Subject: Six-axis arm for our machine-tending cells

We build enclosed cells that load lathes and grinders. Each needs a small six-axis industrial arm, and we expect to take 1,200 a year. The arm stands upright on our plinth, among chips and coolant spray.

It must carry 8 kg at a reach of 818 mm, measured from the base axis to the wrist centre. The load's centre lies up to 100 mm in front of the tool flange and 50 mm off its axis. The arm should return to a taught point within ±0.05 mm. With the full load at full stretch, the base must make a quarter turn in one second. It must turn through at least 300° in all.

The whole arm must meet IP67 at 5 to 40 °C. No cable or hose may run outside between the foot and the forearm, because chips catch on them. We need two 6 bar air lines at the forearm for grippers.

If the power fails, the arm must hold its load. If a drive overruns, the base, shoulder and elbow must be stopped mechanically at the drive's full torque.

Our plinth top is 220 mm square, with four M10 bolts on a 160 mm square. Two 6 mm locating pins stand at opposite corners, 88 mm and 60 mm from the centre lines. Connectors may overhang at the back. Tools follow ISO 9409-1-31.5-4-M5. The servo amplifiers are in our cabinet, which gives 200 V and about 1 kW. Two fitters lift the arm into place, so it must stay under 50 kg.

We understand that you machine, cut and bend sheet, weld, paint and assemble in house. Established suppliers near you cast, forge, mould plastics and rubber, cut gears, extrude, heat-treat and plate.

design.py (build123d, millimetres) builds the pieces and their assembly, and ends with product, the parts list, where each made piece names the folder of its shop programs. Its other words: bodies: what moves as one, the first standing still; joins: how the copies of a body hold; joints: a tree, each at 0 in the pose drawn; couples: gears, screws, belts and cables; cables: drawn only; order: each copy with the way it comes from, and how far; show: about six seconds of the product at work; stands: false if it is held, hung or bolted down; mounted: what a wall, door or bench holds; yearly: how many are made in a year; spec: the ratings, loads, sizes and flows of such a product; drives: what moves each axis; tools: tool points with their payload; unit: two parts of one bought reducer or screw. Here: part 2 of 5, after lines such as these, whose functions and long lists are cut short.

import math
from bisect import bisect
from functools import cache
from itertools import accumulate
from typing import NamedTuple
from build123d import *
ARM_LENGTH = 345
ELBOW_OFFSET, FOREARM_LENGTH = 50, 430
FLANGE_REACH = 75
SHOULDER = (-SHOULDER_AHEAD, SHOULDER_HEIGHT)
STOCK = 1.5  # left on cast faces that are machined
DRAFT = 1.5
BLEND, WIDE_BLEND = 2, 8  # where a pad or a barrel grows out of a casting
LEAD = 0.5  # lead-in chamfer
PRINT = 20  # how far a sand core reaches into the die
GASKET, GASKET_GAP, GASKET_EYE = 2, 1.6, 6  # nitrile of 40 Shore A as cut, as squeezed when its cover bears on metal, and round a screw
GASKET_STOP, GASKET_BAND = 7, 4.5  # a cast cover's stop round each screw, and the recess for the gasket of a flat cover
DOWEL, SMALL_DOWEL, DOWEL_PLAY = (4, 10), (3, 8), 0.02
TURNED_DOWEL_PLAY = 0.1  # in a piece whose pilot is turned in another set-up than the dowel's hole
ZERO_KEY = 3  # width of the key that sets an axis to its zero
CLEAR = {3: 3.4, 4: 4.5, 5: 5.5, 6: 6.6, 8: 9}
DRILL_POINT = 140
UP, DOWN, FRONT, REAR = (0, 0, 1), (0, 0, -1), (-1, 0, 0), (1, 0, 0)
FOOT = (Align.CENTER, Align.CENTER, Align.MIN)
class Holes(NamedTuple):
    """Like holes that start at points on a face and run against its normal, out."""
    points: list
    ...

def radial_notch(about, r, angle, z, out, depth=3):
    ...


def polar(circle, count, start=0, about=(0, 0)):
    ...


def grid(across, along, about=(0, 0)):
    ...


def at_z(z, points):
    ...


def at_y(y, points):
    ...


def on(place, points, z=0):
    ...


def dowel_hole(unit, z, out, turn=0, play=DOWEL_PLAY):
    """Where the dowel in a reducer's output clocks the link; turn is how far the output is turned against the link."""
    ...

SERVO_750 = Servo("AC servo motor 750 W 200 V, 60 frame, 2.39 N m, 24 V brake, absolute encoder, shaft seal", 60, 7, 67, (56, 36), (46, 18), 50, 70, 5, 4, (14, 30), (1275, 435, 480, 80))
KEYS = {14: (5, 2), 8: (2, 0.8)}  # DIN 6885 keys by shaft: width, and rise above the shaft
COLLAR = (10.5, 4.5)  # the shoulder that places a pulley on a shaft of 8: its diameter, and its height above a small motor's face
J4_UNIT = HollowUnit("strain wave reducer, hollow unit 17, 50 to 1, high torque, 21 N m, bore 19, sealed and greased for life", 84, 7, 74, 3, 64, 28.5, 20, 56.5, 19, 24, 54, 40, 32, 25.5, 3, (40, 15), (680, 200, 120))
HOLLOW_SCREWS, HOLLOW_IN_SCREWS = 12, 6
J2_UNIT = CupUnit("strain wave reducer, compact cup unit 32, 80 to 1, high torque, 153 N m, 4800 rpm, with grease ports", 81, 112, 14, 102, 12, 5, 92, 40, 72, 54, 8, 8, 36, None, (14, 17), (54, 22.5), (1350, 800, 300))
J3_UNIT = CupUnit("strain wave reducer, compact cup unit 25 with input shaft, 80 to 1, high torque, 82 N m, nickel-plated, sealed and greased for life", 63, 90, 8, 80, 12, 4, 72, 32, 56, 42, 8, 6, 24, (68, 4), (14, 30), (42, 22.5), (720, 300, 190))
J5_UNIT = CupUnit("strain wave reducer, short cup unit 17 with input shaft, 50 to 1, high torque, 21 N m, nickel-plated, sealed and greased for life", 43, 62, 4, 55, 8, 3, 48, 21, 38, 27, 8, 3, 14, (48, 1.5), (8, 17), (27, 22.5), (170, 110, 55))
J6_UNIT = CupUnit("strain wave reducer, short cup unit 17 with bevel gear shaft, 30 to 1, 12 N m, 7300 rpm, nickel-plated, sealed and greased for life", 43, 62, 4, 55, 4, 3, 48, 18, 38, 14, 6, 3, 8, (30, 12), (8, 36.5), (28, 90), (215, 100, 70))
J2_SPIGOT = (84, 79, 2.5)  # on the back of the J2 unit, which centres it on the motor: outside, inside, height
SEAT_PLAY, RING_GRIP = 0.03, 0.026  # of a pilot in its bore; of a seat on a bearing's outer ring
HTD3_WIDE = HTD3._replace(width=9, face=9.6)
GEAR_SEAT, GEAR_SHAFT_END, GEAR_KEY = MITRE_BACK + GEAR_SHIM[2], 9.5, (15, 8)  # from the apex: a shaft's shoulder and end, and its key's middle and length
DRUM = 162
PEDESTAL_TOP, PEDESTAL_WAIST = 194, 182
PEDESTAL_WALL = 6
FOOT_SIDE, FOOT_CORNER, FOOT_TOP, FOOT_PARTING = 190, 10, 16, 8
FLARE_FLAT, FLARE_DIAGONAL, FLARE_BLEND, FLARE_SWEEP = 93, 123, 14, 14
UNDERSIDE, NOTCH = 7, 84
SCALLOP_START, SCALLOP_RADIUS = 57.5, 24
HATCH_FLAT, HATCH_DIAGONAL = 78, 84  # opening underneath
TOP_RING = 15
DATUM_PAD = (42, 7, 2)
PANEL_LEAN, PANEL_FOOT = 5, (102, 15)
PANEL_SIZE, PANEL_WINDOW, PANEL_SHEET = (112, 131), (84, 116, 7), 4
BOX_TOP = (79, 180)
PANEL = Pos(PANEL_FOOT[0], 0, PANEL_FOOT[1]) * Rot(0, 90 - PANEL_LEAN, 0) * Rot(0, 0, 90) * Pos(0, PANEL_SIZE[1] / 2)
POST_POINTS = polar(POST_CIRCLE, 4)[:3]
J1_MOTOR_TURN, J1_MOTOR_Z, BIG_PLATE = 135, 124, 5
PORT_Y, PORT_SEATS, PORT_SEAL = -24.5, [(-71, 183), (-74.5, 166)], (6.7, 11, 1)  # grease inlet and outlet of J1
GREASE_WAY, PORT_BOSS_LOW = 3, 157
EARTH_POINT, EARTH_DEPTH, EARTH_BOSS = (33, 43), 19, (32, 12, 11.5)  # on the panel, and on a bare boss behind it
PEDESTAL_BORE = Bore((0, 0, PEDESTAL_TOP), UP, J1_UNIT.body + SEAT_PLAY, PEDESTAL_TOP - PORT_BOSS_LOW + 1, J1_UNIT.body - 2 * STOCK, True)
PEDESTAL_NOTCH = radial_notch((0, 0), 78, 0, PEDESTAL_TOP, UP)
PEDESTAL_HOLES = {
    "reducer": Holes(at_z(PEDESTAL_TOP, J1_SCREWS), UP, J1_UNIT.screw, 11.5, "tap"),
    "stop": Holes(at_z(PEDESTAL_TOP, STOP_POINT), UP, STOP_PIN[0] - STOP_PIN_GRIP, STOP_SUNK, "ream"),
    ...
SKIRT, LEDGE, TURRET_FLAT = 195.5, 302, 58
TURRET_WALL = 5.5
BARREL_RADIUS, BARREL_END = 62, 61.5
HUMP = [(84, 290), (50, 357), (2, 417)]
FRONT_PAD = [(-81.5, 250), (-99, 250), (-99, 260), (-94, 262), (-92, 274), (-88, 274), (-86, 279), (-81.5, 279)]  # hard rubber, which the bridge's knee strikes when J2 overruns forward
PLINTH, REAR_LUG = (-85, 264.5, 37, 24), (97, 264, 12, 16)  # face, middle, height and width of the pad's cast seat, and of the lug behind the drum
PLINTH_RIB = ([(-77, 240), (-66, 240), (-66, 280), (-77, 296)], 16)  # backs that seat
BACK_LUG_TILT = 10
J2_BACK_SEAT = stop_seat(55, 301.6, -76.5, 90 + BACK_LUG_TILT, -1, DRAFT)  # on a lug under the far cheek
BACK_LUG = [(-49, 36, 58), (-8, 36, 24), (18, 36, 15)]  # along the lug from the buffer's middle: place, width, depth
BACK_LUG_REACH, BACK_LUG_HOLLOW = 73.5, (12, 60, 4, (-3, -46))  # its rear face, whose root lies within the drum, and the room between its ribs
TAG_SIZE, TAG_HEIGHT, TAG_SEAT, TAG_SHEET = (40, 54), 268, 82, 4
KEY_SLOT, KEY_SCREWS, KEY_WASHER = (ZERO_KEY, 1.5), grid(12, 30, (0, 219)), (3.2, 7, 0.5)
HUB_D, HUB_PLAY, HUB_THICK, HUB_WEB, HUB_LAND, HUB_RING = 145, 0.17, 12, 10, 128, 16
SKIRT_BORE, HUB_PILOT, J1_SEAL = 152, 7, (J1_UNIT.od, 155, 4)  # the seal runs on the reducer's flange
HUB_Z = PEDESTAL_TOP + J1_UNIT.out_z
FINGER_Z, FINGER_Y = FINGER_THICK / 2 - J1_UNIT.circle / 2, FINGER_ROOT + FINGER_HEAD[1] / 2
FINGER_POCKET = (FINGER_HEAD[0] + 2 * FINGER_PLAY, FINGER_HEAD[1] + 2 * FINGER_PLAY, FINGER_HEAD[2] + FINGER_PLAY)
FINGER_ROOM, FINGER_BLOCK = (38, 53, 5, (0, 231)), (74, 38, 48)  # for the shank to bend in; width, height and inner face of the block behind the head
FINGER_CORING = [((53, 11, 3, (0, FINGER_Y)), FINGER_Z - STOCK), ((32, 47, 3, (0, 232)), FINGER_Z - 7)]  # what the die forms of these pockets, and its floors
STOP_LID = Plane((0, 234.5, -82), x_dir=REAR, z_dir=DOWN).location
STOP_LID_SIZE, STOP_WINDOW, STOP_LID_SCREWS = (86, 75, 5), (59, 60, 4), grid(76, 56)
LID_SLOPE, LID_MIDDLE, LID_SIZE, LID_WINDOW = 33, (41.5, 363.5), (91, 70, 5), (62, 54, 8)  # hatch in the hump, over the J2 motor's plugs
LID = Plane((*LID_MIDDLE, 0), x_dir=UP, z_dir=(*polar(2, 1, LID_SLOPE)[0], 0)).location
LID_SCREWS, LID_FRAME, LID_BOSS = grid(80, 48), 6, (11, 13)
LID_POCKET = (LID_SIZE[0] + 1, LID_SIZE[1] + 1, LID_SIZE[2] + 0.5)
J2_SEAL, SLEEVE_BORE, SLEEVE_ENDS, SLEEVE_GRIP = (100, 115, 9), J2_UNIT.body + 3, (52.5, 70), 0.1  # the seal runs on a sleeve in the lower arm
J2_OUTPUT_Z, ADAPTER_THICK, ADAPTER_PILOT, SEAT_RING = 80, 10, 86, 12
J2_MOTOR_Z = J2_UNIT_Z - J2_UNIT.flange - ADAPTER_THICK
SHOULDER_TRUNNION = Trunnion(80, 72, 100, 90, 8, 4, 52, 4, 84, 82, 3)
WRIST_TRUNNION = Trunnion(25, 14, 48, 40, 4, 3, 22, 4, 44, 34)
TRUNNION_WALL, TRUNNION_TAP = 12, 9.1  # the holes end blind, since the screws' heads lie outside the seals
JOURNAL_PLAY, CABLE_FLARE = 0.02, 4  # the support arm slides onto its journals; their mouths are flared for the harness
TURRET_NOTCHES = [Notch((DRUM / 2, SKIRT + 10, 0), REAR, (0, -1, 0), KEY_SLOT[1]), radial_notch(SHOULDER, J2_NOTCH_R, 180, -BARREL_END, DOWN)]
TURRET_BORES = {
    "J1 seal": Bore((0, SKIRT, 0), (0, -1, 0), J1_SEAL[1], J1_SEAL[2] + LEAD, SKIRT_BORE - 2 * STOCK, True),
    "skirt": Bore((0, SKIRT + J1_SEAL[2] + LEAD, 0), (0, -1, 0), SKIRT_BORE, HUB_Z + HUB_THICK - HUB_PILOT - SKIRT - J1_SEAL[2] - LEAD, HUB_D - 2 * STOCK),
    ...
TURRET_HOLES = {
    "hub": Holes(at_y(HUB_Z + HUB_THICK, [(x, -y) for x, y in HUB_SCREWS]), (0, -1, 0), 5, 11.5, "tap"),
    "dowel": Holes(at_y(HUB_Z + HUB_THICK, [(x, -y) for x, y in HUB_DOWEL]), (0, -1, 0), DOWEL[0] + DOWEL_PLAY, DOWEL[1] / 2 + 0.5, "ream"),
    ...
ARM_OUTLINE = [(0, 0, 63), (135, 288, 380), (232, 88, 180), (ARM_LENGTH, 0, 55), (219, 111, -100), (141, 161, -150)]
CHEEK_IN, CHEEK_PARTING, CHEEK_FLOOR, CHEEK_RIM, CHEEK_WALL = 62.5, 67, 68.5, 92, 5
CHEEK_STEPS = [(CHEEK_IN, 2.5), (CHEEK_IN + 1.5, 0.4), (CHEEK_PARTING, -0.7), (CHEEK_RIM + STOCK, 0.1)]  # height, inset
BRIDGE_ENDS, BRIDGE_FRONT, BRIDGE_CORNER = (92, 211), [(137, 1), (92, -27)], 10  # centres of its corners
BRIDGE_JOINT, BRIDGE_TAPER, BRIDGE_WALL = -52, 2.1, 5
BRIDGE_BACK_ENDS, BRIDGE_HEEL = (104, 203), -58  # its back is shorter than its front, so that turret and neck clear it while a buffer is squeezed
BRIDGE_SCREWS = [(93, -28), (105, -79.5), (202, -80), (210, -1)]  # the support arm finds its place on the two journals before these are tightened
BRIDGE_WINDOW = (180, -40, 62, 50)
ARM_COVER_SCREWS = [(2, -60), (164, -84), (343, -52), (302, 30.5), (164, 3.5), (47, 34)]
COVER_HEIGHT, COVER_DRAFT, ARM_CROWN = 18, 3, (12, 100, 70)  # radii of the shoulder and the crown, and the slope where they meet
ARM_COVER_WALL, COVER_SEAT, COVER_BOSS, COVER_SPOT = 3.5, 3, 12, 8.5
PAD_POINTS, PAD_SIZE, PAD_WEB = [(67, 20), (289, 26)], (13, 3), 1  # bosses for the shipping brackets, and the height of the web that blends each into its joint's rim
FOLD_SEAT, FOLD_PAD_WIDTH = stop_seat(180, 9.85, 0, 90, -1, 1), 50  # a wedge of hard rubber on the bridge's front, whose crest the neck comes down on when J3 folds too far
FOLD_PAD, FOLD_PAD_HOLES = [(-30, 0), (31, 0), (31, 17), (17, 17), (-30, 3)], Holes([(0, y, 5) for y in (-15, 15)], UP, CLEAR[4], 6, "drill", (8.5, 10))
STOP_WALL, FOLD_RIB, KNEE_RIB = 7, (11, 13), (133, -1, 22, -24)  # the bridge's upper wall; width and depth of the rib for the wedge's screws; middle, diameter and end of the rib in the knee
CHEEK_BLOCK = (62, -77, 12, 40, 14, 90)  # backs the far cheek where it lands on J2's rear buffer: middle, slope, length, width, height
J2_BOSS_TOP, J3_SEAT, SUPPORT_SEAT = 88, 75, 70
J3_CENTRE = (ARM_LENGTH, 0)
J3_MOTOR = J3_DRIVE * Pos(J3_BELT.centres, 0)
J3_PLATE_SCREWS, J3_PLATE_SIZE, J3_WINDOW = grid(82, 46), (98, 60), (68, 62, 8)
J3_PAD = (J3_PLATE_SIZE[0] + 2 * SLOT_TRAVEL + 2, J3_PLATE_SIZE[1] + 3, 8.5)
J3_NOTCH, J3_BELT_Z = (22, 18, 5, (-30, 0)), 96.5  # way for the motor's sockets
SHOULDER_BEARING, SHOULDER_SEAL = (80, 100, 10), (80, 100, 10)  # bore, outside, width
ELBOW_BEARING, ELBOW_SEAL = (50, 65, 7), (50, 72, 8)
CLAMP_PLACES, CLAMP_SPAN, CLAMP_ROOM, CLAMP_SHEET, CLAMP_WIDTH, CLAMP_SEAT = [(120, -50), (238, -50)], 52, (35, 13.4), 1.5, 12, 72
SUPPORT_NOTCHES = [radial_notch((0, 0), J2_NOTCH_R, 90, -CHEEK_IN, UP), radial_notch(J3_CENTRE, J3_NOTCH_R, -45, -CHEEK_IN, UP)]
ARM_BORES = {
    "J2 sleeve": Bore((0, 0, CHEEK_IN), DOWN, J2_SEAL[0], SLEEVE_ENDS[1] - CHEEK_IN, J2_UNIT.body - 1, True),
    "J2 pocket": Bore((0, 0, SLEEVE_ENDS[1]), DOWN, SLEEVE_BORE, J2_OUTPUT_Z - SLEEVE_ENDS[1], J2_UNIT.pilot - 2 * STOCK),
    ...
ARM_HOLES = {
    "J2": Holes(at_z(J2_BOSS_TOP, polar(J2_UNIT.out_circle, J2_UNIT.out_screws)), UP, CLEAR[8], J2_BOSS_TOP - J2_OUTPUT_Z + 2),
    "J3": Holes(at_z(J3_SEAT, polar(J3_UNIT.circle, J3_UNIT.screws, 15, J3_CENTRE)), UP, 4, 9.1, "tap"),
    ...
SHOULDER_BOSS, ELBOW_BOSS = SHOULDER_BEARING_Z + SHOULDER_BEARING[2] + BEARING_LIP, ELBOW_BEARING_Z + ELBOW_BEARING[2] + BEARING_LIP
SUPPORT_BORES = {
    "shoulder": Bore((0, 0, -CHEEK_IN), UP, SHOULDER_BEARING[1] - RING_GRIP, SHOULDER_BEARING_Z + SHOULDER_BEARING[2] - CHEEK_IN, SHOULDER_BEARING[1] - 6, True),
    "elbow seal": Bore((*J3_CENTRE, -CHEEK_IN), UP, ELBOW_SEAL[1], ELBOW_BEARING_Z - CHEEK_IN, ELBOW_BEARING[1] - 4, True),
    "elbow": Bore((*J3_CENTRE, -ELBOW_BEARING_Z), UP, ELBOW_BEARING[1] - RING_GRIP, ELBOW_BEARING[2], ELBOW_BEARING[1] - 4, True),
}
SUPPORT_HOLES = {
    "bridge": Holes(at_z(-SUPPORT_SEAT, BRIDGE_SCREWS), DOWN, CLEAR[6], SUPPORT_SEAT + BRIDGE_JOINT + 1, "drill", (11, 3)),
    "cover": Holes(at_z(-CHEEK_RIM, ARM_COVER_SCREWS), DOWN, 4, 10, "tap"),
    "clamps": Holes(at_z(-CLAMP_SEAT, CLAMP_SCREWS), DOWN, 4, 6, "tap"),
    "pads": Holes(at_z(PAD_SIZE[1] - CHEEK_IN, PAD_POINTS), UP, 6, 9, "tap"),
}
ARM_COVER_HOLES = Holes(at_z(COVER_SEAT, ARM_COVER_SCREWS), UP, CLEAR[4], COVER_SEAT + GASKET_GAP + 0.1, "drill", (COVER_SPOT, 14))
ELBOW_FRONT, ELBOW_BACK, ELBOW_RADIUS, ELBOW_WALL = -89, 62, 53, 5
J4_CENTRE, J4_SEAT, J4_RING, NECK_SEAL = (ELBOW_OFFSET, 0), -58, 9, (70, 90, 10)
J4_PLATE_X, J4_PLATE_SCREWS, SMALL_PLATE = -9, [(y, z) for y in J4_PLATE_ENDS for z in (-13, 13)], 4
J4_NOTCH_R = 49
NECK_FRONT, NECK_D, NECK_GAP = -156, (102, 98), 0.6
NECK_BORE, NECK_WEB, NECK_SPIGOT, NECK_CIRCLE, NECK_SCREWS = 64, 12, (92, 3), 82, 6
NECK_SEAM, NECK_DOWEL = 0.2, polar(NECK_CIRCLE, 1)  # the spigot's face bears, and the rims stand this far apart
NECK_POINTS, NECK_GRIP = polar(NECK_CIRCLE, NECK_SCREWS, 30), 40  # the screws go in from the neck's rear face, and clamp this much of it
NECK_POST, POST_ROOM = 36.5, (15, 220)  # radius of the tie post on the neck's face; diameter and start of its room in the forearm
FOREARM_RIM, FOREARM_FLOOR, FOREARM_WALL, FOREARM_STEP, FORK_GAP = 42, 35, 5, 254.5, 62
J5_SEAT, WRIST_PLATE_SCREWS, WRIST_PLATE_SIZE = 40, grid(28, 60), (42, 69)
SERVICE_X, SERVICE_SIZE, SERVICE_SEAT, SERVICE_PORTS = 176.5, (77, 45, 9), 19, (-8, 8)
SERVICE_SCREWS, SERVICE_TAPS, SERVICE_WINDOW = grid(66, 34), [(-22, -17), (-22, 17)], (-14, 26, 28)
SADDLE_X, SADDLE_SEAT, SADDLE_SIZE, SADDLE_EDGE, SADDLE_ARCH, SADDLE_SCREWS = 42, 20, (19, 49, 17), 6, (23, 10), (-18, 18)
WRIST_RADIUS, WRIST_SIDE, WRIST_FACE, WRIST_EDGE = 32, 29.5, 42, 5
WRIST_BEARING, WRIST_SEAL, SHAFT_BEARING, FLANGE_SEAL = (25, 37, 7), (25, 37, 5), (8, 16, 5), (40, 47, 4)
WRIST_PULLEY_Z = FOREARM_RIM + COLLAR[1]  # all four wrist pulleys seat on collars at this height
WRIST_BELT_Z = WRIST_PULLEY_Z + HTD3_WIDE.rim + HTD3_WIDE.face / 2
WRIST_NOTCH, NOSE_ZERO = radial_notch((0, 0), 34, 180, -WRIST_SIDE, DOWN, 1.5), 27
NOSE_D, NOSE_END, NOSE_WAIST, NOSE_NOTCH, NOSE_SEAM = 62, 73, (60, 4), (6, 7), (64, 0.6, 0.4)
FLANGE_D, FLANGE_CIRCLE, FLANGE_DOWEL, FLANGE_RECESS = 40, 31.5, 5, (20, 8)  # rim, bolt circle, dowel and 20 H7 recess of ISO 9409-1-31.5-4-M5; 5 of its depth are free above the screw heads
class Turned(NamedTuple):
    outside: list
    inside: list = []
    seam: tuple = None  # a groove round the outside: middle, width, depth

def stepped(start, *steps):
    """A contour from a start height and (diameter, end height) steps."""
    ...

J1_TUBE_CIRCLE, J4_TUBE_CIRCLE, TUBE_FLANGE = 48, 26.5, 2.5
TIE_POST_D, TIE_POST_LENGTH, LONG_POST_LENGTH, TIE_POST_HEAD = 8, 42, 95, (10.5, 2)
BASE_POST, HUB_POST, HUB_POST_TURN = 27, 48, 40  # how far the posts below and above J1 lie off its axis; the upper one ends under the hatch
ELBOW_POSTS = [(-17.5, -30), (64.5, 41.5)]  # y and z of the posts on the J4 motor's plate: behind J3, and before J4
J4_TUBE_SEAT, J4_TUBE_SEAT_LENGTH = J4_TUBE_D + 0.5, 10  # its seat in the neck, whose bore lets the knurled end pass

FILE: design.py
SLEEVE = Turned([*stepped(SLEEVE_ENDS[0], (J2_SEAL[0], CHEEK_IN - 1)), *stepped(CHEEK_IN, (J2_SEAL[0] + SLEEVE_GRIP, SLEEVE_ENDS[1]))], stepped(SLEEVE_ENDS[0], (SLEEVE_BORE, SLEEVE_ENDS[1])))
ADAPTER_FLOOR = ADAPTER_THICK - J2_SPIGOT[2] - LEAD
ADAPTER = Turned(stepped(-3, (ADAPTER_PILOT - SEAT_PLAY, 0), (J2_UNIT.od, ADAPTER_THICK)), stepped(-3, (ADAPTER_PILOT - 5, 0), (SERVO_750.pilot + SEAT_PLAY, ADAPTER_FLOOR), (J2_SPIGOT[0] + SEAT_PLAY, ADAPTER_THICK)))
ADAPTER_RING, ADAPTER_GROOVE = (88, 2), (87.4, 93.4, 1.5)  # O-ring bore and cord; its groove
ADAPTER_HOLES = {
    "reducer": Holes(at_z(ADAPTER_THICK, polar(J2_UNIT.circle, J2_UNIT.screws)), UP, CLEAR[5], ADAPTER_THICK + 1),
    "motor": Holes(at_z(ADAPTER_FLOOR, polar(SERVO_750.circle, 4, 45)), UP, 5, ADAPTER_FLOOR + 2, "tap"),
}


def trunnion(t):
    """A journal that the harness runs through, centred by its spigot if it has one, else by its flange."""
    low, mouth = t.seat - t.spigot, t.bore + CABLE_FLARE
    spigot = [(t.opening - SEAT_PLAY, t.seat)] if t.spigot else []
    return Turned(stepped(low, *spigot, (t.flange - SEAT_PLAY, t.seat + t.thick), (t.journal - JOURNAL_PLAY, t.end)), [(mouth, low), (t.bore, low + CABLE_FLARE), (t.bore, t.end - CABLE_FLARE), (mouth, t.end)])


def trunnion_holes(t, turn):
    return Holes(at_z(t.seat + t.thick, polar(t.circle, t.screws, turn)), UP, CLEAR[t.screw], t.thick + 1)


PULLEY_SPACER = (8, 13, 4)  # between the J4 motor's collar and its pulley
SHAFT_BEARING_Z = (GEAR_SEAT, WRIST_TRUNNION.end - SHAFT_BEARING[2])
SHAFT_SPACER = (SHAFT_BEARING[0], 10, SHAFT_BEARING_Z[1] - GEAR_SEAT - SHAFT_BEARING[2])
WRIST_JOURNAL = Turned(stepped(GEAR_SEAT, (22, WRIST_TRUNNION.seat), (WRIST_TRUNNION.flange - SEAT_PLAY, WRIST_TRUNNION.seat + WRIST_TRUNNION.thick), (WRIST_TRUNNION.journal + 0.01, WRIST_TRUNNION.end)),
                       stepped(GEAR_SEAT, (SHAFT_BEARING[1] - RING_GRIP / 2, GEAR_SEAT + SHAFT_BEARING[2]), (WRIST_TRUNNION.bore, SHAFT_BEARING_Z[1]), (SHAFT_BEARING[1] - RING_GRIP / 2, WRIST_TRUNNION.end)))
WRIST_BEARING_Z, CAP_LIP = WRIST_TRUNNION.end - WRIST_BEARING[2], 1.5
BEARING_CAP = Turned(stepped(FORK_GAP / 2 + 0.5, (J5_UNIT.body, J5_SEAT), (J5_UNIT.od, J5_SEAT + J5_UNIT.flange), (46, WRIST_TRUNNION.end + CAP_LIP)), stepped(FORK_GAP / 2 + 0.5, (WRIST_BEARING[1] - RING_GRIP / 2, WRIST_TRUNNION.end), (34, WRIST_TRUNNION.end + CAP_LIP)))
BEARING_CAP_HOLES = Holes(at_z(J5_SEAT + J5_UNIT.flange, polar(J5_UNIT.circle, J5_UNIT.screws)), UP, CLEAR[3], J5_UNIT.flange + 1)
CROSS_SHAFT = Turned(stepped(GEAR_SHAFT_END, (SHAFT_BEARING[0], WRIST_TRUNNION.end), (COLLAR[0], WRIST_PULLEY_Z), (SHAFT_BEARING[0], WRIST_BELT_Z + HTD3_WIDE.face / 2)))
CROSS_SHAFT_TAP = Holes([(0, 0, GEAR_SHAFT_END)], DOWN, 3, 7.7, "tap")  # its screw clamps gear, shim, inner rings and spacer to the collar
CROSS_SHAFT_KEYS, KEYWAY_FLOOR = (GEAR_KEY[0], WRIST_BELT_Z), SHAFT_BEARING[0] / 2 + KEYS[8][1] - KEYS[8][0]
J4_OUTPUT_X = J4_SEAT - J4_UNIT.out_z
NECK_START, NECK_LENGTH = J4_OUTPUT_X - ELBOW_FRONT + NECK_GAP, J4_OUTPUT_X - NECK_FRONT
NECK_END = NECK_LENGTH + NECK_SPIGOT[1]
NECK = Turned([*stepped(-1.5, (J4_UNIT.shaft + 5 - SEAT_PLAY, 0), (NECK_SEAL[0], NECK_START)), (NECK_D[0], NECK_START), (NECK_D[1], NECK_LENGTH - NECK_SEAM), *stepped(NECK_LENGTH - NECK_SEAM, (NECK_SPIGOT[0] - SEAT_PLAY, NECK_END))],
              stepped(-1.5, (J4_UNIT.shaft + 1.6, 2), (J4_TUBE_SEAT + SEAT_PLAY, NECK_WEB), (NECK_BORE, NECK_END)))
NECK_ZERO = radial_notch((0, 0), J4_NOTCH_R, 180, NECK_START, DOWN)
NECK_HOLES = {
    "reducer": Holes(at_z(NECK_WEB, polar(J4_UNIT.out_circle, HOLLOW_SCREWS, 15)), UP, CLEAR[3], NECK_WEB + 1),
    "tube": Holes(at_z(NECK_WEB, polar(J4_TUBE_CIRCLE, 3)), UP, 3, 6.5, "tap"),
    "post": Holes([(NECK_POST, 0, NECK_END)], UP, 4, 9.1, "tap"),
    "forearm": Holes(at_z(NECK_END - NECK_GRIP, NECK_POINTS), DOWN, CLEAR[5], NECK_GRIP + 1, "drill", (9.5, NECK_END - NECK_GRIP - NECK_START)),
    "forearm dowel": Holes([(-x, y, NECK_END) for x, y in NECK_DOWEL], UP, DOWEL[0], DOWEL[1] / 2, "ream"),
    "dowel": dowel_hole(J4_UNIT, 0, DOWN, 15, TURNED_DOWEL_PLAY),
}
NOSE_START, J6_OUTPUT = WRIST_FACE + J6_UNIT.flange, WRIST_FACE + J6_UNIT.flange + J6_UNIT.out_z
NOSE = Turned(stepped(NOSE_START, (NOSE_WAIST[0], NOSE_START + NOSE_WAIST[1]), (NOSE_D, NOSE_END)),
              stepped(NOSE_START, (J6_UNIT.body + SEAT_PLAY, J6_OUTPUT - LEAD), (FLANGE_D + 2, NOSE_END - FLANGE_SEAL[2] - LEAD), (FLANGE_SEAL[1], NOSE_END)), NOSE_SEAM)
NOSE_ZERO_NOTCH = radial_notch((0, 0), NOSE_ZERO, 0, NOSE_END, UP, 1.5)
NOSE_HOLES = Holes(at_z(NOSE_END - NOSE_NOTCH[1], polar(J6_UNIT.circle, J6_UNIT.screws, 45)), UP, 3.2, NOSE_END - NOSE_NOTCH[1] - NOSE_START + 1)
FLANGE_FLOOR = FLANGE_REACH - FLANGE_RECESS[1]
TOOL_FLANGE = Turned(stepped(J6_OUTPUT, (FLANGE_D, FLANGE_REACH)), stepped(J6_OUTPUT, (J6_UNIT.pilot + 0.01, FLANGE_FLOOR), (FLANGE_RECESS[0] + 0.01, FLANGE_REACH)))
TOOL_FLANGE_HOLES = {
    "reducer": Holes(at_z(FLANGE_FLOOR, polar(J6_UNIT.out_circle, J6_UNIT.out_screws)), UP, 3.2, FLANGE_FLOOR - J6_OUTPUT + 1),
    "clocking": dowel_hole(J6_UNIT, J6_OUTPUT, DOWN),
    "tool": Holes(at_z(FLANGE_REACH, polar(FLANGE_CIRCLE, 4, 45)), UP, 5, 7.5, "tap"),
    "dowel": Holes([(FLANGE_CIRCLE / 2, 0, FLANGE_REACH)], UP, FLANGE_DOWEL, 6, "ream"),
}

# ---------------------------------------------------------------- sheet and milled pieces, and what sits on the rear panel
CONNECTOR_Y, CONNECTOR_SIZE, CONNECTOR_FLANGE, CONNECTOR_CUTOUT = -11, (73, 43, 29), 5, (60, 35, 2)  # bulkhead housing, size 10 B
CONNECTOR_SCREWS = grid(83, 32, (0, CONNECTOR_Y))
CONNECTOR_PINS = (15, 5)
UNION_POINTS = [(-28, 21), (28, 21)]  # M10 x 1
BOARD_Y, BOARD_SIZE, BOARD_CORNER, BOARD_THICK, STANDOFF = -42, (76, 28), 2, 1.6, 8
BOARD_SCREWS, BOARD_SOCKETS = grid(68, 20), [(-21 + 8.4 * k, -4.5) for k in range(6)]
BOARD_TRUNK, BOARD_BATTERY, SOCKET_ORDER = (0, 9), (33, 0), [1, 3, 4, 5, 6, 2]
CELL_Y, CELL_SIZE, CLIP_POINT = 46, (14.5, 50), (0, 33.5)
STUD, BOARD_STUD, NUT, WASHER = (4, 10), (3, 8), (7, 3.2), (4.3, 9, 0.8)
PANEL_TAPS = {4: CONNECTOR_SCREWS, 10: UNION_POINTS}

# The harness parts at keyed plugs below J1 and behind J4, so that the endless belts of these axes come off over it
POWER_PLUG, SIGNAL_PLUG, PLUG_ENDS = (14, 10), (13, 7), (-14, 4, 13)  # sections; from the plate's face to the socket's two ends and the plug's end
PLUG_SHEET, PLUG_PLAY, PLUG_BEND = 2, 0.4, 2
BRACKET_STUDS, BRACKET_FOOT = [(-9, 18), (3, 18)], (-15, 11, 25)  # behind the panel: the foot's free end and its two edges
BRACKET_FIN, FIN_SIZE = 12, (-31, 15, 15, 58)  # the fin's inner face; its two edges, and its nearest and furthest depth
BASE_PLUGS = {1: (7, 26), 2: (-23, 26), 3: (-8, 26), 4: (-23, 46), 5: (-8, 46), 6: (7, 46)}  # height and depth behind the panel
ELBOW_PLUGS = {(5, 1): (66, -39), (6, 1): (66, -23.5), (5, 0): (65, -9.5), (6, 0): (65, 3), ("air", 0): (34, -20), ("air", 1): (34, -3)}  # y and z
PLUG_PLATE_X, PLUG_PLATE_SCREWS = J4_PLATE_X + SMALL_PLATE + TIE_POST_LENGTH, J4_PLATE_SCREWS[2:]  # it stands on two posts, on the motor plate's upper screws
PLUG_PLATE_OUTLINE = [(33, -21, 7), (50, -34, -5), (60, -43, 4), (73, -43, 4), (81, -14, 5), (81, 14, 5), (61, 9, 4), (50, -5, -7), (34, -2, 8)]
UNION_NUT = (14, 3)
PANEL_SEATS = {STUD[0]: [CLIP_POINT, EARTH_POINT, *((-x, y) for x, y in BRACKET_STUDS)], BOARD_STUD[0]: [(x, y + BOARD_Y) for x, y in BOARD_SCREWS]}  # closed by studs that are clinched in
TIE_BAND, TIE_HEAD = (7.6, 1.3), (7, 5, 10.5)
AIR_D = 4
BASE_POST_TAP, ELBOW_POST_TAP = polar(2 * BASE_POST, 1, -J1_MOTOR_TURN), [(ELBOW_OFFSET - y, z) for y, z in ELBOW_POSTS]
J1_PLATE_SCREWS = [at[:2] for at in on(Rot(0, 0, -J1_MOTOR_TURN), POST_POINTS)]
J1_PLATE_OUTLINE = [(46, -46, 9), (75, -23.5, 6), (75, 23.5, 6), (46, 46, 9), (26, 26, 7), (0, 0, -19), (-20, -20, 6), (-46, -46, 9)]  # open at one side, so that it comes off the harness
SERVICE_HOLES = {
    "screws": Holes(at_z(4, SERVICE_SCREWS), UP, CLEAR[4], 5, "drill", (8, SERVICE_SIZE[2] - 4)),
    "taps": Holes(at_z(SERVICE_SIZE[2], SERVICE_TAPS), UP, 3, 5, "tap"),
    "outlets": Holes([(-SERVICE_SIZE[0] / 2, y, SERVICE_SIZE[2] / 2) for y in SERVICE_PORTS], FRONT, 5, 7.5, "tap"),
    "passages": Holes([(-SERVICE_SIZE[0] / 2, y, SERVICE_SIZE[2] / 2) for y in SERVICE_PORTS], FRONT, 3, 17),
    "inlets": Holes([(-22, y, 0) for y in SERVICE_PORTS], DOWN, 5, 5.2, "tap"),
}
SADDLE_HOLES = Holes([(0, y, 5) for y in SADDLE_SCREWS], UP, CLEAR[4], 6, "drill", (8, SADDLE_SIZE[2] - 5))


# ================================================================ shapes that many pieces use
def chain(circles, inset=0):
    """Arcs (start, middle, end) round a chain of circles, anticlockwise; straight tangents lie between them."""
    rings = [(x, y, r - inset) for x, y, r in circles]
    normals = [math.atan2(b[1] - a[1], b[0] - a[0]) - math.acos((a[2] - b[2]) / math.dist(a[:2], b[:2])) for a, b in zip(rings, rings[1:] + rings[:1])]
    arcs = []
    for (x, y, r), come, go in zip(rings, normals[-1:] + normals, normals):
        sweep = (go - come) % math.tau if r > 0 else -((come - go) % math.tau)
        arcs.append([(x + r * math.cos(come + sweep * f), y + r * math.sin(come + sweep * f)) for f in (0, 0.5, 1)])
    return arcs


def outline(circles, inset=0, z=0):
    arcs = [at_z(z, arc) for arc in chain(circles, inset)]
    edges = [edge for arc, after in zip(arcs, arcs[1:] + arcs[:1]) for edge in (Edge.make_three_point_arc(*arc), Edge.make_line(arc[2], after[0]))]
    return Face(Wire(edges))


def stacked(faces, ruled=True):
    return Solid.make_loft([face.outer_wire() for face in faces], ruled)


def oblong(length, width, r, about=(0, 0)):
    return [(about[0] + i * (length / 2 - r), about[1] + j * (width / 2 - r), r) for i, j in ((1, -1), (1, 1), (-1, 1), (-1, -1))]


def grown(circles, by):
    return [(x, y, r + by) for x, y, r in circles]


def octagon(flat, diagonal, r):
    a, b = flat - r, (diagonal - r) * math.sqrt(2) - (flat - r)
    return [(x, y, r) for x, y in ((a, b), (b, a), (-b, a), (-a, b), (-a, -b), (-b, -a), (b, -a), (a, -b))]


def drafted(circles, z0, z1, draft=DRAFT):
    """A prism that has its outline at z1 and grows toward z0."""
    return stacked([outline(circles, -abs(z1 - z0) * math.tan(math.radians(draft)), z0), outline(circles, 0, z1)])


def boss(at, d, z0, z1, draft=DRAFT):
    """A round boss of diameter d at z1, which grows toward z0."""
    return Solid.make_cone(d / 2 + abs(z1 - z0) * math.tan(math.radians(draft)), d / 2, abs(z1 - z0), Plane((*at, z0), z_dir=(0, 0, z1 - z0)))


def rod(at, way, d, length):
    return Solid.make_cylinder(d / 2, length, Plane(at, z_dir=way))


def spun(profile):
    """A solid turned about Z from (diameter, height) points."""
    return Solid.revolve(Face(Wire.make_polygon([(d / 2, 0, z) for d, z in profile])), 360, Axis.Z)


def drill_depth(holes):
    """Depth of the drill's full diameter."""
    return holes.depth + (2 * holes.pitch if holes.kind == "tap" else 1 if holes.kind == "ream" else 0)


def drill_size(holes):
    return round(holes.d - holes.pitch, 1) if holes.kind == "tap" else round(holes.d - 0.2, 1) if holes.kind == "ream" else holes.d


def point_length(d):
    return d / 2 / math.tan(math.radians(DRILL_POINT / 2))


def drill(*patterns):
    """Cuts hole patterns into the piece that is being built."""
    tools = []
    for holes in patterns:
        core, deep = drill_size(holes), drill_depth(holes)
        mouth = [(0, holes.spot[1]), holes.spot, (holes.spot[0], 0)] if holes.spot else [(0, 0)]
        mouth += [(holes.sink, 0), (holes.d, (holes.d - holes.sink) / 2)] if holes.sink else [(holes.d, 0)]
        step = [(core, -holes.depth), (core, -deep)] if holes.kind != "drill" else []
        tool = spun([*mouth, (holes.d, -holes.depth), *step, (0, -deep - point_length(core))])
        tools += [Plane(at, z_dir=holes.out) * tool for at in holes.points]
    add(tools, mode=Mode.SUBTRACT)


def bore(*bores):
    """Cuts round pockets; a seat gets its lead-in."""
    for b in bores:
        mouth = [(0, 0), (b.d + 2 * LEAD, 0), (b.d, -LEAD)] if b.fit else [(0, b.above + 0.5), (b.d, b.above + 0.5)]
        add(Plane(b.at, z_dir=b.out) * spun([*mouth, (b.d, -b.depth), (0, -b.depth)]), mode=Mode.SUBTRACT)


def blend_in(solid, r):
    """Adds a solid to the casting that is being built, with a fillet along its root."""
    add(solid)
    fillet(edges(Select.NEW), r)


def face_off(at, out, length, width, along=None):
    """Mills the stock off a rectangle of a face."""
    with Locations(Plane(at, x_dir=along or ((0, 1, 0) if abs(out[0]) > 0.5 else (1, 0, 0)), z_dir=out)):
        Box(length, width, 4 * STOCK, align=FOOT, mode=Mode.SUBTRACT)


def notch(*notches):
    for n in notches:
        with BuildSketch(Plane(n.at, x_dir=n.way, z_dir=n.out).offset(-n.depth)) as slot:
            SlotCenterPoint((n.run / 2, 0), (0, 0), ZERO_KEY)
        extrude(slot.sketch, n.depth + LEAD, mode=Mode.SUBTRACT)


def recess(place, window):
    """The step round an opening that holds the gasket of a flat cover."""
    extrude(place * outline(grown(window, GASKET_BAND)), -GASKET_GAP, mode=Mode.SUBTRACT)


def gasket_land(rim, screws):
    """Mills a cast cover's rim back to a plane, and leaves a stop round each screw that is as high as the squeezed gasket."""
    with BuildSketch(rim) as land:
        Rectangle(3 * ARM_LENGTH, ARM_LENGTH)
        with Locations(*screws):
            Circle(GASKET_STOP / 2, mode=Mode.SUBTRACT)
    extrude(land.sketch, -GASKET_GAP, mode=Mode.SUBTRACT)
    face_off(rim.offset(-GASKET_GAP).origin, tuple(-rim.z_dir), 3 * ARM_LENGTH, ARM_LENGTH)


def section(x, y0, y1, half, n, draft=DRAFT):
    """A rounded section across X. n is its fullness, 2 for an ellipse; both sides lean in from Z = 0 by the draft."""
    mid, high, edges = (y0 + y1) / 2, (y1 - y0) / 2, []
    lean = math.tan(math.radians(draft)) * half * min(n - 2, 1)
    turns = [k * math.pi / 400 for k in range(401)]
    rise = [math.sin(t) ** (2 / n) if 0 < k < 400 else 0 for k, t in enumerate(turns)]
    for side in (1, -1):
        fine = [Vector(x, mid + (high - lean * r) * math.copysign(abs(math.cos(t)) ** (2 / n), math.cos(t)), side * half * r) for t, r in zip(turns, rise)]
        run = [0, *accumulate((b - a).length for a, b in zip(fine, fine[1:]))]
        spots = [(bisect(run, s := run[-1] * k / 12) - 1, s) for k in range(1, 12)]
        points = [fine[0], *(fine[i] + (fine[i + 1] - fine[i]) * ((s - run[i]) / (run[i + 1] - run[i])) for i, s in spots), fine[-1]]
        ways = [Vector(0, -lean, way * side * half).normalized() * (run[-1] / 12) for way in (1, -1)]
        edges.append(Edge.make_spline(points, ways, parameters=list(range(13)), scale=False))
    return Wire(edges)


def flowing(rows, wall=0):
    """A smooth solid along X through rows; with a wall, the room inside it."""
    return Solid.make_loft([section(x, y0 + wall, y1 - wall, half - wall, n) for x, y0, y1, half, n in rows])


# ================================================================ castings: the skin that the die forms, the sand core, the machined piece
def flare(inset):
    """The pedestal's body: eight-sided at the foot, round at the top."""
    def round_at(r, z):
        marks = [45 * k + side * FLARE_SWEEP for k in range(9) for side in (-1, 1)][1:-1]
        return Face(Wire([Edge.make_circle(r, Plane.XY.offset(z), a, b) for a, b in zip(marks, marks[1:] + [marks[0] + 360])]))

    foot = outline(octagon(FLARE_FLAT, FLARE_DIAGONAL, FLARE_BLEND), inset, FOOT_TOP - 1 + 2 * bool(inset))
    top = PEDESTAL_TOP - TOP_RING + 1 if inset else PEDESTAL_WAIST
    with BuildPart() as body:
        add(stacked([foot, round_at(DRUM / 2 + 0.3 - inset, top), *([] if inset else [round_at(DRUM / 2, PEDESTAL_TOP + STOCK)])]))
    return body.part


def scallops(grow):
    side = 2 * (FOOT_SIDE / 2 - SCALLOP_START) + 40
    corner = oblong(side + 2 * grow, side + 2 * grow, SCALLOP_RADIUS + grow, (SCALLOP_START + side / 2,) * 2)
    hollow = drafted(corner, PEDESTAL_TOP, FOOT_TOP - grow, 1)
    hollow = hollow if grow else hollow.fillet(2 * BLEND, hollow.edges().group_by(Axis.Z)[0])
    return [Rot(0, 0, turn) * hollow for turn in range(0, 360, 90)]


def panel_x(z):
    return PANEL_FOOT[0] - (z - PANEL_FOOT[1]) * math.tan(math.radians(PANEL_LEAN))


def rear_box(inset, half, floor):
    shoulder = PANEL_FOOT[1] + PANEL_SIZE[1]
    side = [(40, floor), (panel_x(floor) + STOCK - inset, floor), (panel_x(shoulder) + STOCK - inset, shoulder - inset / 2), (BOX_TOP[0] - inset, BOX_TOP[1] - inset), (40, BOX_TOP[1] - inset)]
    return Solid.extrude(Face(Wire.make_polygon(at_y(-half, side))), (0, 2 * half, 0))


def diamond(reach, z, height):
    return Solid.extrude(Face(Wire.make_polygon(at_z(z, polar(2 * reach, 4)))), (0, 0, height))


HATCH, UNDER_FOOT = octagon(HATCH_FLAT, HATCH_DIAGONAL, 10), Plane((0, 0, UNDERSIDE), x_dir=REAR, z_dir=DOWN).location
DATUM = Plane((-FOOT_SIDE / 2 - DATUM_PAD[2], 0, FOOT_PARTING + DATUM_PAD[1] / 2), x_dir=(0, 1, 0), z_dir=FRONT).location


@cache
def pedestal_skin():
    foot = oblong(FOOT_SIDE, FOOT_SIDE, FOOT_CORNER)
    with BuildPart() as skin:
        add(stacked([outline(foot, 0.4, -STOCK), outline(foot, 0, FOOT_PARTING), outline(foot, 0.3, FOOT_TOP - 1), outline(foot, 1.3, FOOT_TOP)]))
        reach = (FOOT_SIDE + NOTCH) / 2 - 2 * STOCK
        add(stacked([Face(Wire.make_polygon(at_z(z, polar(2 * r, 4)))) for r, z in ((reach + 0.6, -STOCK - 1), (reach, UNDERSIDE - STOCK))]), mode=Mode.SUBTRACT)
        add(flare(0))
        add(rear_box(0, SCALLOP_START + 0.2, FOOT_PARTING) & drafted(oblong(400, 2 * SCALLOP_START - 10.5, 5), FOOT_PARTING - 1, PEDESTAL_TOP))
        add(scallops(0), mode=Mode.SUBTRACT)
        width, height, proud = DATUM_PAD
        add(drafted(oblong(12 + 2 * proud, width, 3, (5 - FOOT_SIDE / 2, 0)), FOOT_PARTING, FOOT_PARTING + height, 3))
    return skin.part


@cache
def pedestal_core():
    with BuildPart() as core:
        add(flare(PEDESTAL_WALL))
        add(rear_box(PEDESTAL_WALL + STOCK, PANEL_WINDOW[0] / 2 + 1, FOOT_TOP + 4) & Solid.make_box(200, 200, 150, Plane((0, -100, 0))))
        add(scallops(PEDESTAL_WALL - 1), mode=Mode.SUBTRACT)
        add(drafted(oblong(52, 16, 4, (-69, PORT_Y)), PEDESTAL_TOP, PORT_BOSS_LOW), mode=Mode.SUBTRACT)
        length, width, height = EARTH_BOSS
        extrude(PANEL * outline(oblong(length, width, 5, (EARTH_POINT[0] + (length - width) / 2, EARTH_POINT[1])), 0, STOCK - EARTH_DEPTH), -height, mode=Mode.SUBTRACT)
        extrude(outline(HATCH, 0, -PRINT), FOOT_TOP + 2 + PRINT)
        add(rod((0, 0, PORT_BOSS_LOW - 5), UP, PEDESTAL_BORE.cored, PEDESTAL_TOP - PORT_BOSS_LOW + 5 + PRINT))
    return core.part


def make_pedestal():
    with BuildPart() as pedestal:
        add(pedestal_skin())
        add(pedestal_core(), mode=Mode.SUBTRACT)
        face_off((0, 0, 0), DOWN, FOOT_SIDE + 4, FOOT_SIDE + 4)
        add(diamond((FOOT_SIDE + NOTCH) / 2, -1, UNDERSIDE + 1), mode=Mode.SUBTRACT)
        face_off((0, 0, PEDESTAL_TOP), UP, DRUM + 4, DRUM + 4)
        face_off(PANEL.position, tuple(PANEL.z_axis.direction), PANEL_SIZE[0] + 10, PANEL_SIZE[1] + 30)
        extrude(PANEL * outline(oblong(*PANEL_WINDOW)), -PEDESTAL_WALL - 2, mode=Mode.SUBTRACT)
        recess(PANEL, oblong(*PANEL_WINDOW))
        recess(UNDER_FOOT, HATCH)
        face_off(DATUM.position, FRONT, DATUM_PAD[0] + 4, DATUM_PAD[1] + 4)
        notch(PEDESTAL_NOTCH)
        bore(PEDESTAL_BORE)
        drill(*PEDESTAL_HOLES.values())
    return pedestal.part


def barrel(centre, radius, end):
    """A joint's housing: widest at the parting, with bevelled ends."""
    lean = end * math.tan(math.radians(1))
    side = [(0, end), (2 * radius - 4, end), (2 * radius, end - 2.5), (2 * (radius + lean), 0)]
    return Pos(*centre) * spun(side + [(d, -z) for d, z in side[-2::-1]])


def buffer_lug(seat, sections):
    """A lug that grows out of a link's far side and carries a buffer's seat."""
    return seat * stacked([Plane.XZ.offset(-along) * outline(oblong(width - 0.06 * (along - sections[-1][0]), depth, 3, (0, -depth / 2))) for along, width, depth in sections])

def turret_body(inset):
    """The drum, cut back to a hump behind the shoulder and to two flats under the arm's cheeks."""
    low = SKIRT - STOCK
    with BuildPart() as hump:
        with BuildSketch():
            with BuildLine():
                ThreePointArc(*[(x - inset, y - inset / 2) for x, y in HUMP])
                Polyline((HUMP[2][0] - inset, HUMP[2][1] - inset / 2), (-70, 410), (-90, 370), (-90, low - 10), (HUMP[0][0] + 4, low - 10), (HUMP[0][0] - inset, HUMP[0][1] - inset / 2))
            make_face()
        extrude(amount=DRUM / 2 + 1, taper=DRAFT, both=True)
    with BuildPart() as body:
        add(rod((0, low, 0), (0, 1, 0), DRUM - 2 * inset, 240))
        add(hump.part, mode=Mode.INTERSECT)
        with BuildSketch(Plane.YZ) as flats:
            Polygon((LEDGE - inset, TURRET_FLAT - inset), (450, TURRET_FLAT - inset), (450, 90), (LEDGE - inset - 2, 90), align=None)
            fillet(flats.vertices().sort_by(Axis.X)[1], 4 + inset)
            mirror(about=Plane.XZ)
        extrude(amount=DRUM, both=True, mode=Mode.SUBTRACT)
        if not inset:
            fillet([e for e in body.edges() if e.bounding_box().min.Y > LEDGE - 25 and abs(e.center().Z) > 1 and e.center().Y < 400 and e.center().X > -80.9 and sharp(body.part, e)], 3)
    return body.part


def sharp(part, edge):
    normals = [face.normal_at(edge @ 0.5) for face in part.faces() if any(edge.is_same(e) for e in face.edges())]
    return normals[0].get_angle(normals[-1]) > 20


def drum_lug(face, middle, height, width):
    with BuildPart() as lug:
        with BuildSketch():
            with Locations((face - math.copysign(10, face), middle)):
                RectangleRounded(20, height, 1.5)
        extrude(amount=width / 2, taper=DRAFT, both=True)
    return lug.part


def back_lug():
    """The seat of J2's rear buffer: a shelf on two ribs."""
    with BuildPart() as lug:
        add(buffer_lug(J2_BACK_SEAT, BACK_LUG))
        add(drafted(oblong(2 * BACK_LUG_REACH, DRUM, 3, (0, LEDGE)), 0, -100), mode=Mode.INTERSECT)
        add(Pos(*tuple(J2_BACK_SEAT.position)[:2]) * Rot(0, 0, BACK_LUG_TILT) * drafted(oblong(*BACK_LUG_HOLLOW), -100, -20), mode=Mode.SUBTRACT)
    return lug.part


@cache
def turret_skin():
    with BuildPart() as skin:
        add(turret_body(0))
        blend_in(drafted(oblong(TAG_SIZE[0] - 2, TAG_SIZE[1] - 2, 3, (0, TAG_HEIGHT)), DRUM / 2 - 4, TAG_SEAT + 1, 5), BLEND)
        for lug in (PLINTH, REAR_LUG):
            blend_in(drum_lug(*lug), BLEND)
        add(barrel(SHOULDER, BARREL_RADIUS, BARREL_END + STOCK))
        add(back_lug())
        add(STOP_LID * drafted(oblong(*STOP_LID_SIZE), -18, 1, 3))
        for pocket, floor in FINGER_CORING:
            add(drafted(oblong(*pocket), STOP_LID.position.Z - 2, floor, 3), mode=Mode.SUBTRACT)
    return skin.part


@cache
def turret_core():
    land = HUB_Z + HUB_THICK
    with BuildPart() as core:
        add(turret_body(TURRET_WALL))
        add(rod((*SHOULDER, -SHOULDER_TRUNNION.seat + TRUNNION_WALL), UP, 2 * (BARREL_RADIUS - TURRET_WALL), 60))
        add(rod((*SHOULDER, J2_MOTOR_Z - SEAT_RING), UP, 2 * BARREL_RADIUS + 1, 80), mode=Mode.SUBTRACT)
        add(rod((*SHOULDER, -SHOULDER_TRUNNION.seat + TRUNNION_WALL), DOWN, 2 * BARREL_RADIUS - 8, 40), mode=Mode.SUBTRACT)
        add(rod((0, SKIRT - 5, 0), (0, 1, 0), DRUM, land + HUB_RING - SKIRT + 5), mode=Mode.SUBTRACT)
        add([rod(at, DOWN, 13, 13) for at in TURRET_HOLES["plate"].points], mode=Mode.SUBTRACT)
        width, height, face = FINGER_BLOCK
        extrude(outline(oblong(width, height, 4, (0, land + 1 + height / 2)), 0, -face), DRUM / 2, dir=DOWN, mode=Mode.SUBTRACT)
        extrude(Face(Wire.make_polygon(at_z(0, PLINTH_RIB[0]))), PLINTH_RIB[1] / 2, both=True, mode=Mode.SUBTRACT)
        extrude(LID * outline(grown(oblong(*LID_POCKET), 3), 0, -LID_FRAME), 2 * LID_FRAME, mode=Mode.SUBTRACT)
        add([LID * rod((*at, 0), DOWN, *LID_BOSS) for at in LID_SCREWS], mode=Mode.SUBTRACT)
        add(Rot(-90, 0, 0) * spun([(0, SKIRT - PRINT), (DRUM + 10, SKIRT - PRINT), (DRUM + 10, SKIRT - STOCK), (SKIRT_BORE - 2 * STOCK, SKIRT - STOCK), (SKIRT_BORE - 2 * STOCK, land - HUB_PILOT - STOCK),
                                   (HUB_D - 2 * STOCK, land - HUB_PILOT - STOCK), (HUB_D - 2 * STOCK, land - STOCK), (HUB_LAND - 8, land - STOCK), (HUB_LAND - 8, land + HUB_RING + 2), (0, land + HUB_RING + 2)]))
        far, near = SHOULDER_TRUNNION, J2_UNIT.od + 1 - 2 * STOCK
        add(Pos(*SHOULDER) * spun([(0, -BARREL_END - PRINT), (far.flange - 2 * STOCK, -BARREL_END - PRINT), (far.flange - 2 * STOCK, -far.seat - STOCK), (far.opening - 2 * STOCK, -far.seat - STOCK), (far.opening - 2 * STOCK, -20), (ADAPTER_PILOT - 2 * STOCK, -19),
                                   (ADAPTER_PILOT - 2 * STOCK, J2_MOTOR_Z + STOCK), (near, J2_MOTOR_Z + STOCK), (near, BARREL_END + PRINT), (0, BARREL_END + PRINT)]))
    return core.part


def make_turret():
    with BuildPart() as turret:
        add(turret_skin())
        add(turret_core(), mode=Mode.SUBTRACT)
        face_off((0, SKIRT, 0), (0, -1, 0), DRUM + 4, DRUM + 4)
        for side in (1, -1):
            add(rod((*SHOULDER, side * BARREL_END), (0, 0, side), 2 * BARREL_RADIUS + 2, 2 * STOCK), mode=Mode.SUBTRACT)
        face_off((0, TAG_HEIGHT, TAG_SEAT), UP, TAG_SIZE[0] + 4, TAG_SIZE[1] + 4)
        with BuildSketch(Plane.XY.offset(DRUM / 2 - KEY_SLOT[1])):  # slot for the zeroing key
            SlotCenterPoint((0, SKIRT), (0, TAG_HEIGHT - TAG_SIZE[1] / 2 - KEY_SLOT[0]), KEY_SLOT[0])
        extrude(amount=5, mode=Mode.SUBTRACT)
        extrude(LID * outline(oblong(*LID_POCKET)), LID_FRAME, mode=Mode.SUBTRACT)
        extrude(LID * outline(oblong(*LID_WINDOW)), -LID_FRAME - 1, mode=Mode.SUBTRACT)
        recess(LID, oblong(*LID_WINDOW))
        face_off((FRONT_PAD[0][0], PLINTH[1], 0), FRONT, FRONT_PAD[-1][1] - FRONT_PAD[0][1], PLINTH[3] + 4)
        face_off(STOP_LID.position, DOWN, STOP_LID_SIZE[0] + 4, STOP_LID_SIZE[1] + 2)
        recess(STOP_LID, oblong(*STOP_WINDOW))
        for room in (oblong(*FINGER_POCKET, (0, FINGER_Y)), oblong(*FINGER_ROOM)):
            extrude(outline(room, 0, FINGER_Z), DRUM / 2, dir=DOWN, mode=Mode.SUBTRACT)
        notch(*TURRET_NOTCHES)
        bore(*TURRET_BORES.values())
        drill(*TURRET_HOLES.values())
    return turret.part


def bridge_circles(spread=0):
    """The bridge between the cheeks: its back follows theirs, its end walls spread into them."""
    (x, y, back), r, ((knee, front), (_, throat)) = ARM_OUTLINE[1], BRIDGE_CORNER, BRIDGE_FRONT
    (low, high), (heel, crest) = ((a - spread, b + spread) for a, b in (BRIDGE_ENDS, BRIDGE_BACK_ENDS))
    return [(heel, y - math.sqrt((back - r + 0.02) ** 2 - (x - heel) ** 2), r), (x, y, back), (crest, y - back + r, r), (high, BRIDGE_HEEL, r), (high, front, r), (knee - spread, front, r), (low, throat + spread / 6, r)]


def bridge_outline(inset, spread, z):
    return outline(bridge_circles(spread), inset, z)


def cheek(side, *bosses):
    """One side of the lower arm: a tray with its screw bosses, open to the cover."""
    with BuildPart() as room:
        add(stacked([outline(ARM_OUTLINE, CHEEK_WALL + inset, side * z) for z, inset in ((CHEEK_FLOOR, 2.5), (CHEEK_FLOOR + 2, 0.6), (CHEEK_RIM + STOCK + 1, 0))]))
        add([boss(at, COVER_BOSS, side * CHEEK_IN, side * (CHEEK_RIM + 4)) for at in ARM_COVER_SCREWS], mode=Mode.SUBTRACT)
        for solid in bosses:
            add(solid, mode=Mode.SUBTRACT)
    with BuildPart() as tray:
        add(stacked([outline(ARM_OUTLINE, inset, side * z) for z, inset in CHEEK_STEPS]))
        add(room.part, mode=Mode.SUBTRACT)
    return tray.part


@cache
def lower_arm_skin():
    pad = J3_MOTOR * drafted(oblong(J3_PLATE_SIZE[0] + 2, J3_PLATE_SIZE[1] - 4, 5), -8, STOCK, 5)
    with BuildPart() as room:
        add(stacked([bridge_outline(BRIDGE_TAPER + BRIDGE_WALL + inset, 0, z) for z, inset in ((BRIDGE_JOINT - STOCK - 1, 0), (CHEEK_IN + 1, 1.2))]))
        add([boss(at, 14, CHEEK_FLOOR, BRIDGE_JOINT - 4, 0.7) for at in BRIDGE_SCREWS], mode=Mode.SUBTRACT)
        x, y, d, end = KNEE_RIB
        add(boss((x, y), d, CHEEK_FLOOR, end, 0.7), mode=Mode.SUBTRACT)
        (x, y, _), (width, depth) = FOLD_SEAT.position, FOLD_RIB
        add(drafted(oblong(width, depth + 10, 3, (x, y + 5 - depth / 2)), CHEEK_FLOOR, FOLD_PAD_HOLES.points[0][1] - width / 2, 0.7), mode=Mode.SUBTRACT)
        add(drafted(oblong(20, 70, 2, (BRIDGE_ENDS[1] + BRIDGE_CORNER - BRIDGE_TAPER - STOP_WALL + 10.8, -30)), CHEEK_FLOOR, BRIDGE_JOINT - 4, 0.5), mode=Mode.SUBTRACT)
    with BuildPart() as skin:
        add(cheek(1, boss((0, 0), 120, CHEEK_IN, J2_BOSS_TOP + STOCK), boss(J3_CENTRE, 103, CHEEK_IN, J3_SEAT + STOCK), pad))
        add(stacked([bridge_outline(inset, spread, z) for inset, spread, z in ((BRIDGE_TAPER, 0, BRIDGE_JOINT - STOCK), (0.3, 0, 50), (0.2, 2.5, 57), (0.15, 7, 61), (0.1, 11, 63), (0, 11.5, CHEEK_PARTING - 1))]))
        add(room.part, mode=Mode.SUBTRACT)
        for opening in (J3_WINDOW, J3_NOTCH):
            add(J3_MOTOR * drafted(oblong(*opening), 3, CHEEK_IN - J3_SEAT), mode=Mode.SUBTRACT)
        add(boss((0, 0), J2_UNIT.body - 1, CHEEK_IN - 1, J2_OUTPUT_Z - STOCK), mode=Mode.SUBTRACT)
        add(boss((0, 0), J2_UNIT.pilot - 2 * STOCK - 1, J2_BOSS_TOP + 3, J2_OUTPUT_Z - 3), mode=Mode.SUBTRACT)
        add(boss(J3_CENTRE, J3_UNIT.body - 2 * STOCK - 1, J3_SEAT + 3, CHEEK_IN - 1), mode=Mode.SUBTRACT)
    return skin.part


def make_lower_arm():
    with BuildPart() as arm:
        add(lower_arm_skin())
        face_off((ARM_LENGTH / 2, 0, CHEEK_RIM), UP, 500, 200)
        face_off((155, -40, BRIDGE_JOINT), DOWN, 160, 120)
        extrude(J3_MOTOR * outline(oblong(*J3_PAD)), 3, mode=Mode.SUBTRACT)
        bore(*ARM_BORES.values())
        drill(*ARM_HOLES.values())
    return arm.part


def pad_web(at, centre, rim):
    """The low web that runs from a boss on the far cheek along two tangents into its joint's rim."""
    with BuildPart() as web:
        add(drafted([(*centre, rim - 1), (*at, PAD_SIZE[0] / 2 + 1)], -CHEEK_IN - 0.5, PAD_WEB - CHEEK_IN, 30))
        add(boss(centre, 2 * rim + 2, 2 * PAD_WEB - CHEEK_IN, -CHEEK_IN - 1, 15), mode=Mode.SUBTRACT)
        add(drafted(grown(ARM_OUTLINE, -CHEEK_STEPS[0][1] - 1), -CHEEK_IN - 1, 2 * PAD_WEB - CHEEK_IN, 15), mode=Mode.INTERSECT)
    return web.part


@cache
def support_arm_skin():
    bosses = [boss((0, 0), 120, -CHEEK_IN, -SHOULDER_BOSS), boss(J3_CENTRE, 80, -CHEEK_IN, -ELBOW_BOSS)]
    bosses += [boss(at, 15, -CHEEK_IN, -SUPPORT_SEAT - 1) for at in BRIDGE_SCREWS] + [boss(at, 22, -CHEEK_IN, -76) for at in PAD_POINTS] + [drafted(oblong(CLAMP_WIDTH + 2, CLAMP_SPAN + 12, 3, at), -CHEEK_IN, -CLAMP_SEAT - 1, 3) for at in CLAMP_PLACES]
    x, y, slope, length, width, height = CHEEK_BLOCK
    bosses.append(Pos(x, y) * Rot(0, 0, -slope) * drafted(oblong(length, width, 4), -CHEEK_IN, -height, 3))
    x, y, length, width = BRIDGE_WINDOW
    with BuildPart() as skin:
        add(cheek(-1, *bosses))
        for at, centre, rim in zip(PAD_POINTS, ((0, 0), J3_CENTRE), (BARREL_RADIUS, ELBOW_RADIUS)):
            add(pad_web(at, centre, rim))
            add(boss(at, PAD_SIZE[0], -CHEEK_IN - 1, PAD_SIZE[1] - CHEEK_IN, 5))
        add(stacked([bridge_outline(inset, spread, z) for inset, spread, z in ((0, 11.5, 1 - CHEEK_PARTING), (0.1, 11, -63), (0.4, 7, -61), (1.1, 2.5, -57), (BRIDGE_TAPER + 0.3, 0, BRIDGE_JOINT + STOCK))]))
        with BuildPart(mode=Mode.SUBTRACT):
            add(stacked([bridge_outline(BRIDGE_TAPER + BRIDGE_WALL + inset, 0, z) for z, inset in ((BRIDGE_JOINT + STOCK + 1, 0), (-CHEEK_IN, 1))]))
            add([boss(at, 14, -CHEEK_FLOOR, BRIDGE_JOINT + 4, 3) for at in BRIDGE_SCREWS], mode=Mode.SUBTRACT)
        add(drafted(oblong(length, width, 12, (x, y)), -CHEEK_FLOOR - 1, 1 - CHEEK_IN, 3), mode=Mode.SUBTRACT)
        add(boss((0, 0), SHOULDER_BEARING[1] - 6, 1 - CHEEK_IN, -SHOULDER_BOSS - 1), mode=Mode.SUBTRACT)
        add(boss(J3_CENTRE, ELBOW_BEARING[1] - 4, 1 - CHEEK_IN, -ELBOW_BOSS - 1), mode=Mode.SUBTRACT)
    return skin.part


def make_support_arm():
    with BuildPart() as arm:
        add(support_arm_skin())
        face_off((ARM_LENGTH / 2, 0, -CHEEK_RIM), DOWN, 500, 200)
        face_off((155, -40, BRIDGE_JOINT), UP, 160, 120)
        for at in CLAMP_PLACES:
            face_off((*at, -CLAMP_SEAT), DOWN, CLAMP_WIDTH + 4, CLAMP_SPAN + 14)
        notch(*SUPPORT_NOTCHES)
        bore(*SUPPORT_BORES.values())
        drill(*SUPPORT_HOLES.values())
    return arm.part


def dome(circles, crown, wall=0):
    """A drafted skirt, a tight shoulder and a wide crown, swept round a chain of circles; with a wall, the room inside it."""
    shoulder, wide, blend = crown
    lean, low = math.radians(COVER_DRAFT), -GASKET_GAP - (2 if wall else 1)
    drop, run = (wide - shoulder) * math.sin(math.radians(blend)), (wide - shoulder) * math.cos(math.radians(blend))
    level = COVER_HEIGHT - wide + drop
    centre = shoulder / math.cos(lean) + level * math.tan(lean)

    def arc(inset, z, r, start, end):
        return [(inset - (r - wall) * math.cos(t), z + (r - wall) * math.sin(t)) for t in map(math.radians, (start, (start + end) / 2, end))]

    side = [arc(centre, level, shoulder, COVER_DRAFT, blend), arc(centre + run, level - drop, wide, blend, 90)]
    side.insert(0, [(wall / math.cos(lean) + low * math.tan(lean), low), side[0][0]])

    def curves(circle, at):
        inward = (Vector(circle[:2]) - Vector(at)) / circle[2]
        placed = [[Vector(at) + inward * inset + Vector(0, 0, z) for inset, z in points] for points in side]
        return [Edge.make_line(*placed[0]), *(Edge.make_three_point_arc(*points) for points in placed[1:])]

    arcs, faces = chain(circles), [outline(circles, *side[0][0]), outline(circles, *side[-1][-1])]
    for circle, (start, middle, end), after in zip(circles, arcs, arcs[1:] + arcs[:1]):
        sweep = 2 * (Vector(start) - Vector(circle[:2])).get_angle(Vector(middle) - Vector(circle[:2]))
        faces += [Face.revolve(edge, sweep, Axis(circle[:2], (0, 0, circle[2]))) for edge in curves(circle, start)]
        faces += [Face.extrude(edge, Vector(after[0]) - Vector(end)) for edge in curves(circle, end)]
    return Solid(Shell(faces)).fix()


def crowned(circles, crown, wall, screws, boss_d):
    """A domed cover on Z = 0 with stock under its rim, and the room inside it."""
    with BuildPart() as room:
        add(dome(circles, crown, wall))
        add([boss(at, boss_d, COVER_HEIGHT, -GASKET_GAP - 3, 3) for at in screws], mode=Mode.SUBTRACT)
    return dome(circles, crown), room.part


@cache
def arm_cover_skin():
    outer, room = crowned(ARM_OUTLINE, ARM_CROWN, ARM_COVER_WALL, ARM_COVER_SCREWS, COVER_BOSS)
    with BuildPart() as skin:
        add(outer)
        add(room, mode=Mode.SUBTRACT)
    return skin.part


@cache
def make_belt_cover():
    with BuildPart() as cover:
        add(arm_cover_skin())
        gasket_land(Plane.XY, ARM_COVER_SCREWS)
        drill(ARM_COVER_HOLES)
    return cover.part


def make_cable_cover():
    with BuildPart() as cover:
        add(mirror(make_belt_cover(), Plane.XY, mode=Mode.PRIVATE))
    return cover.part
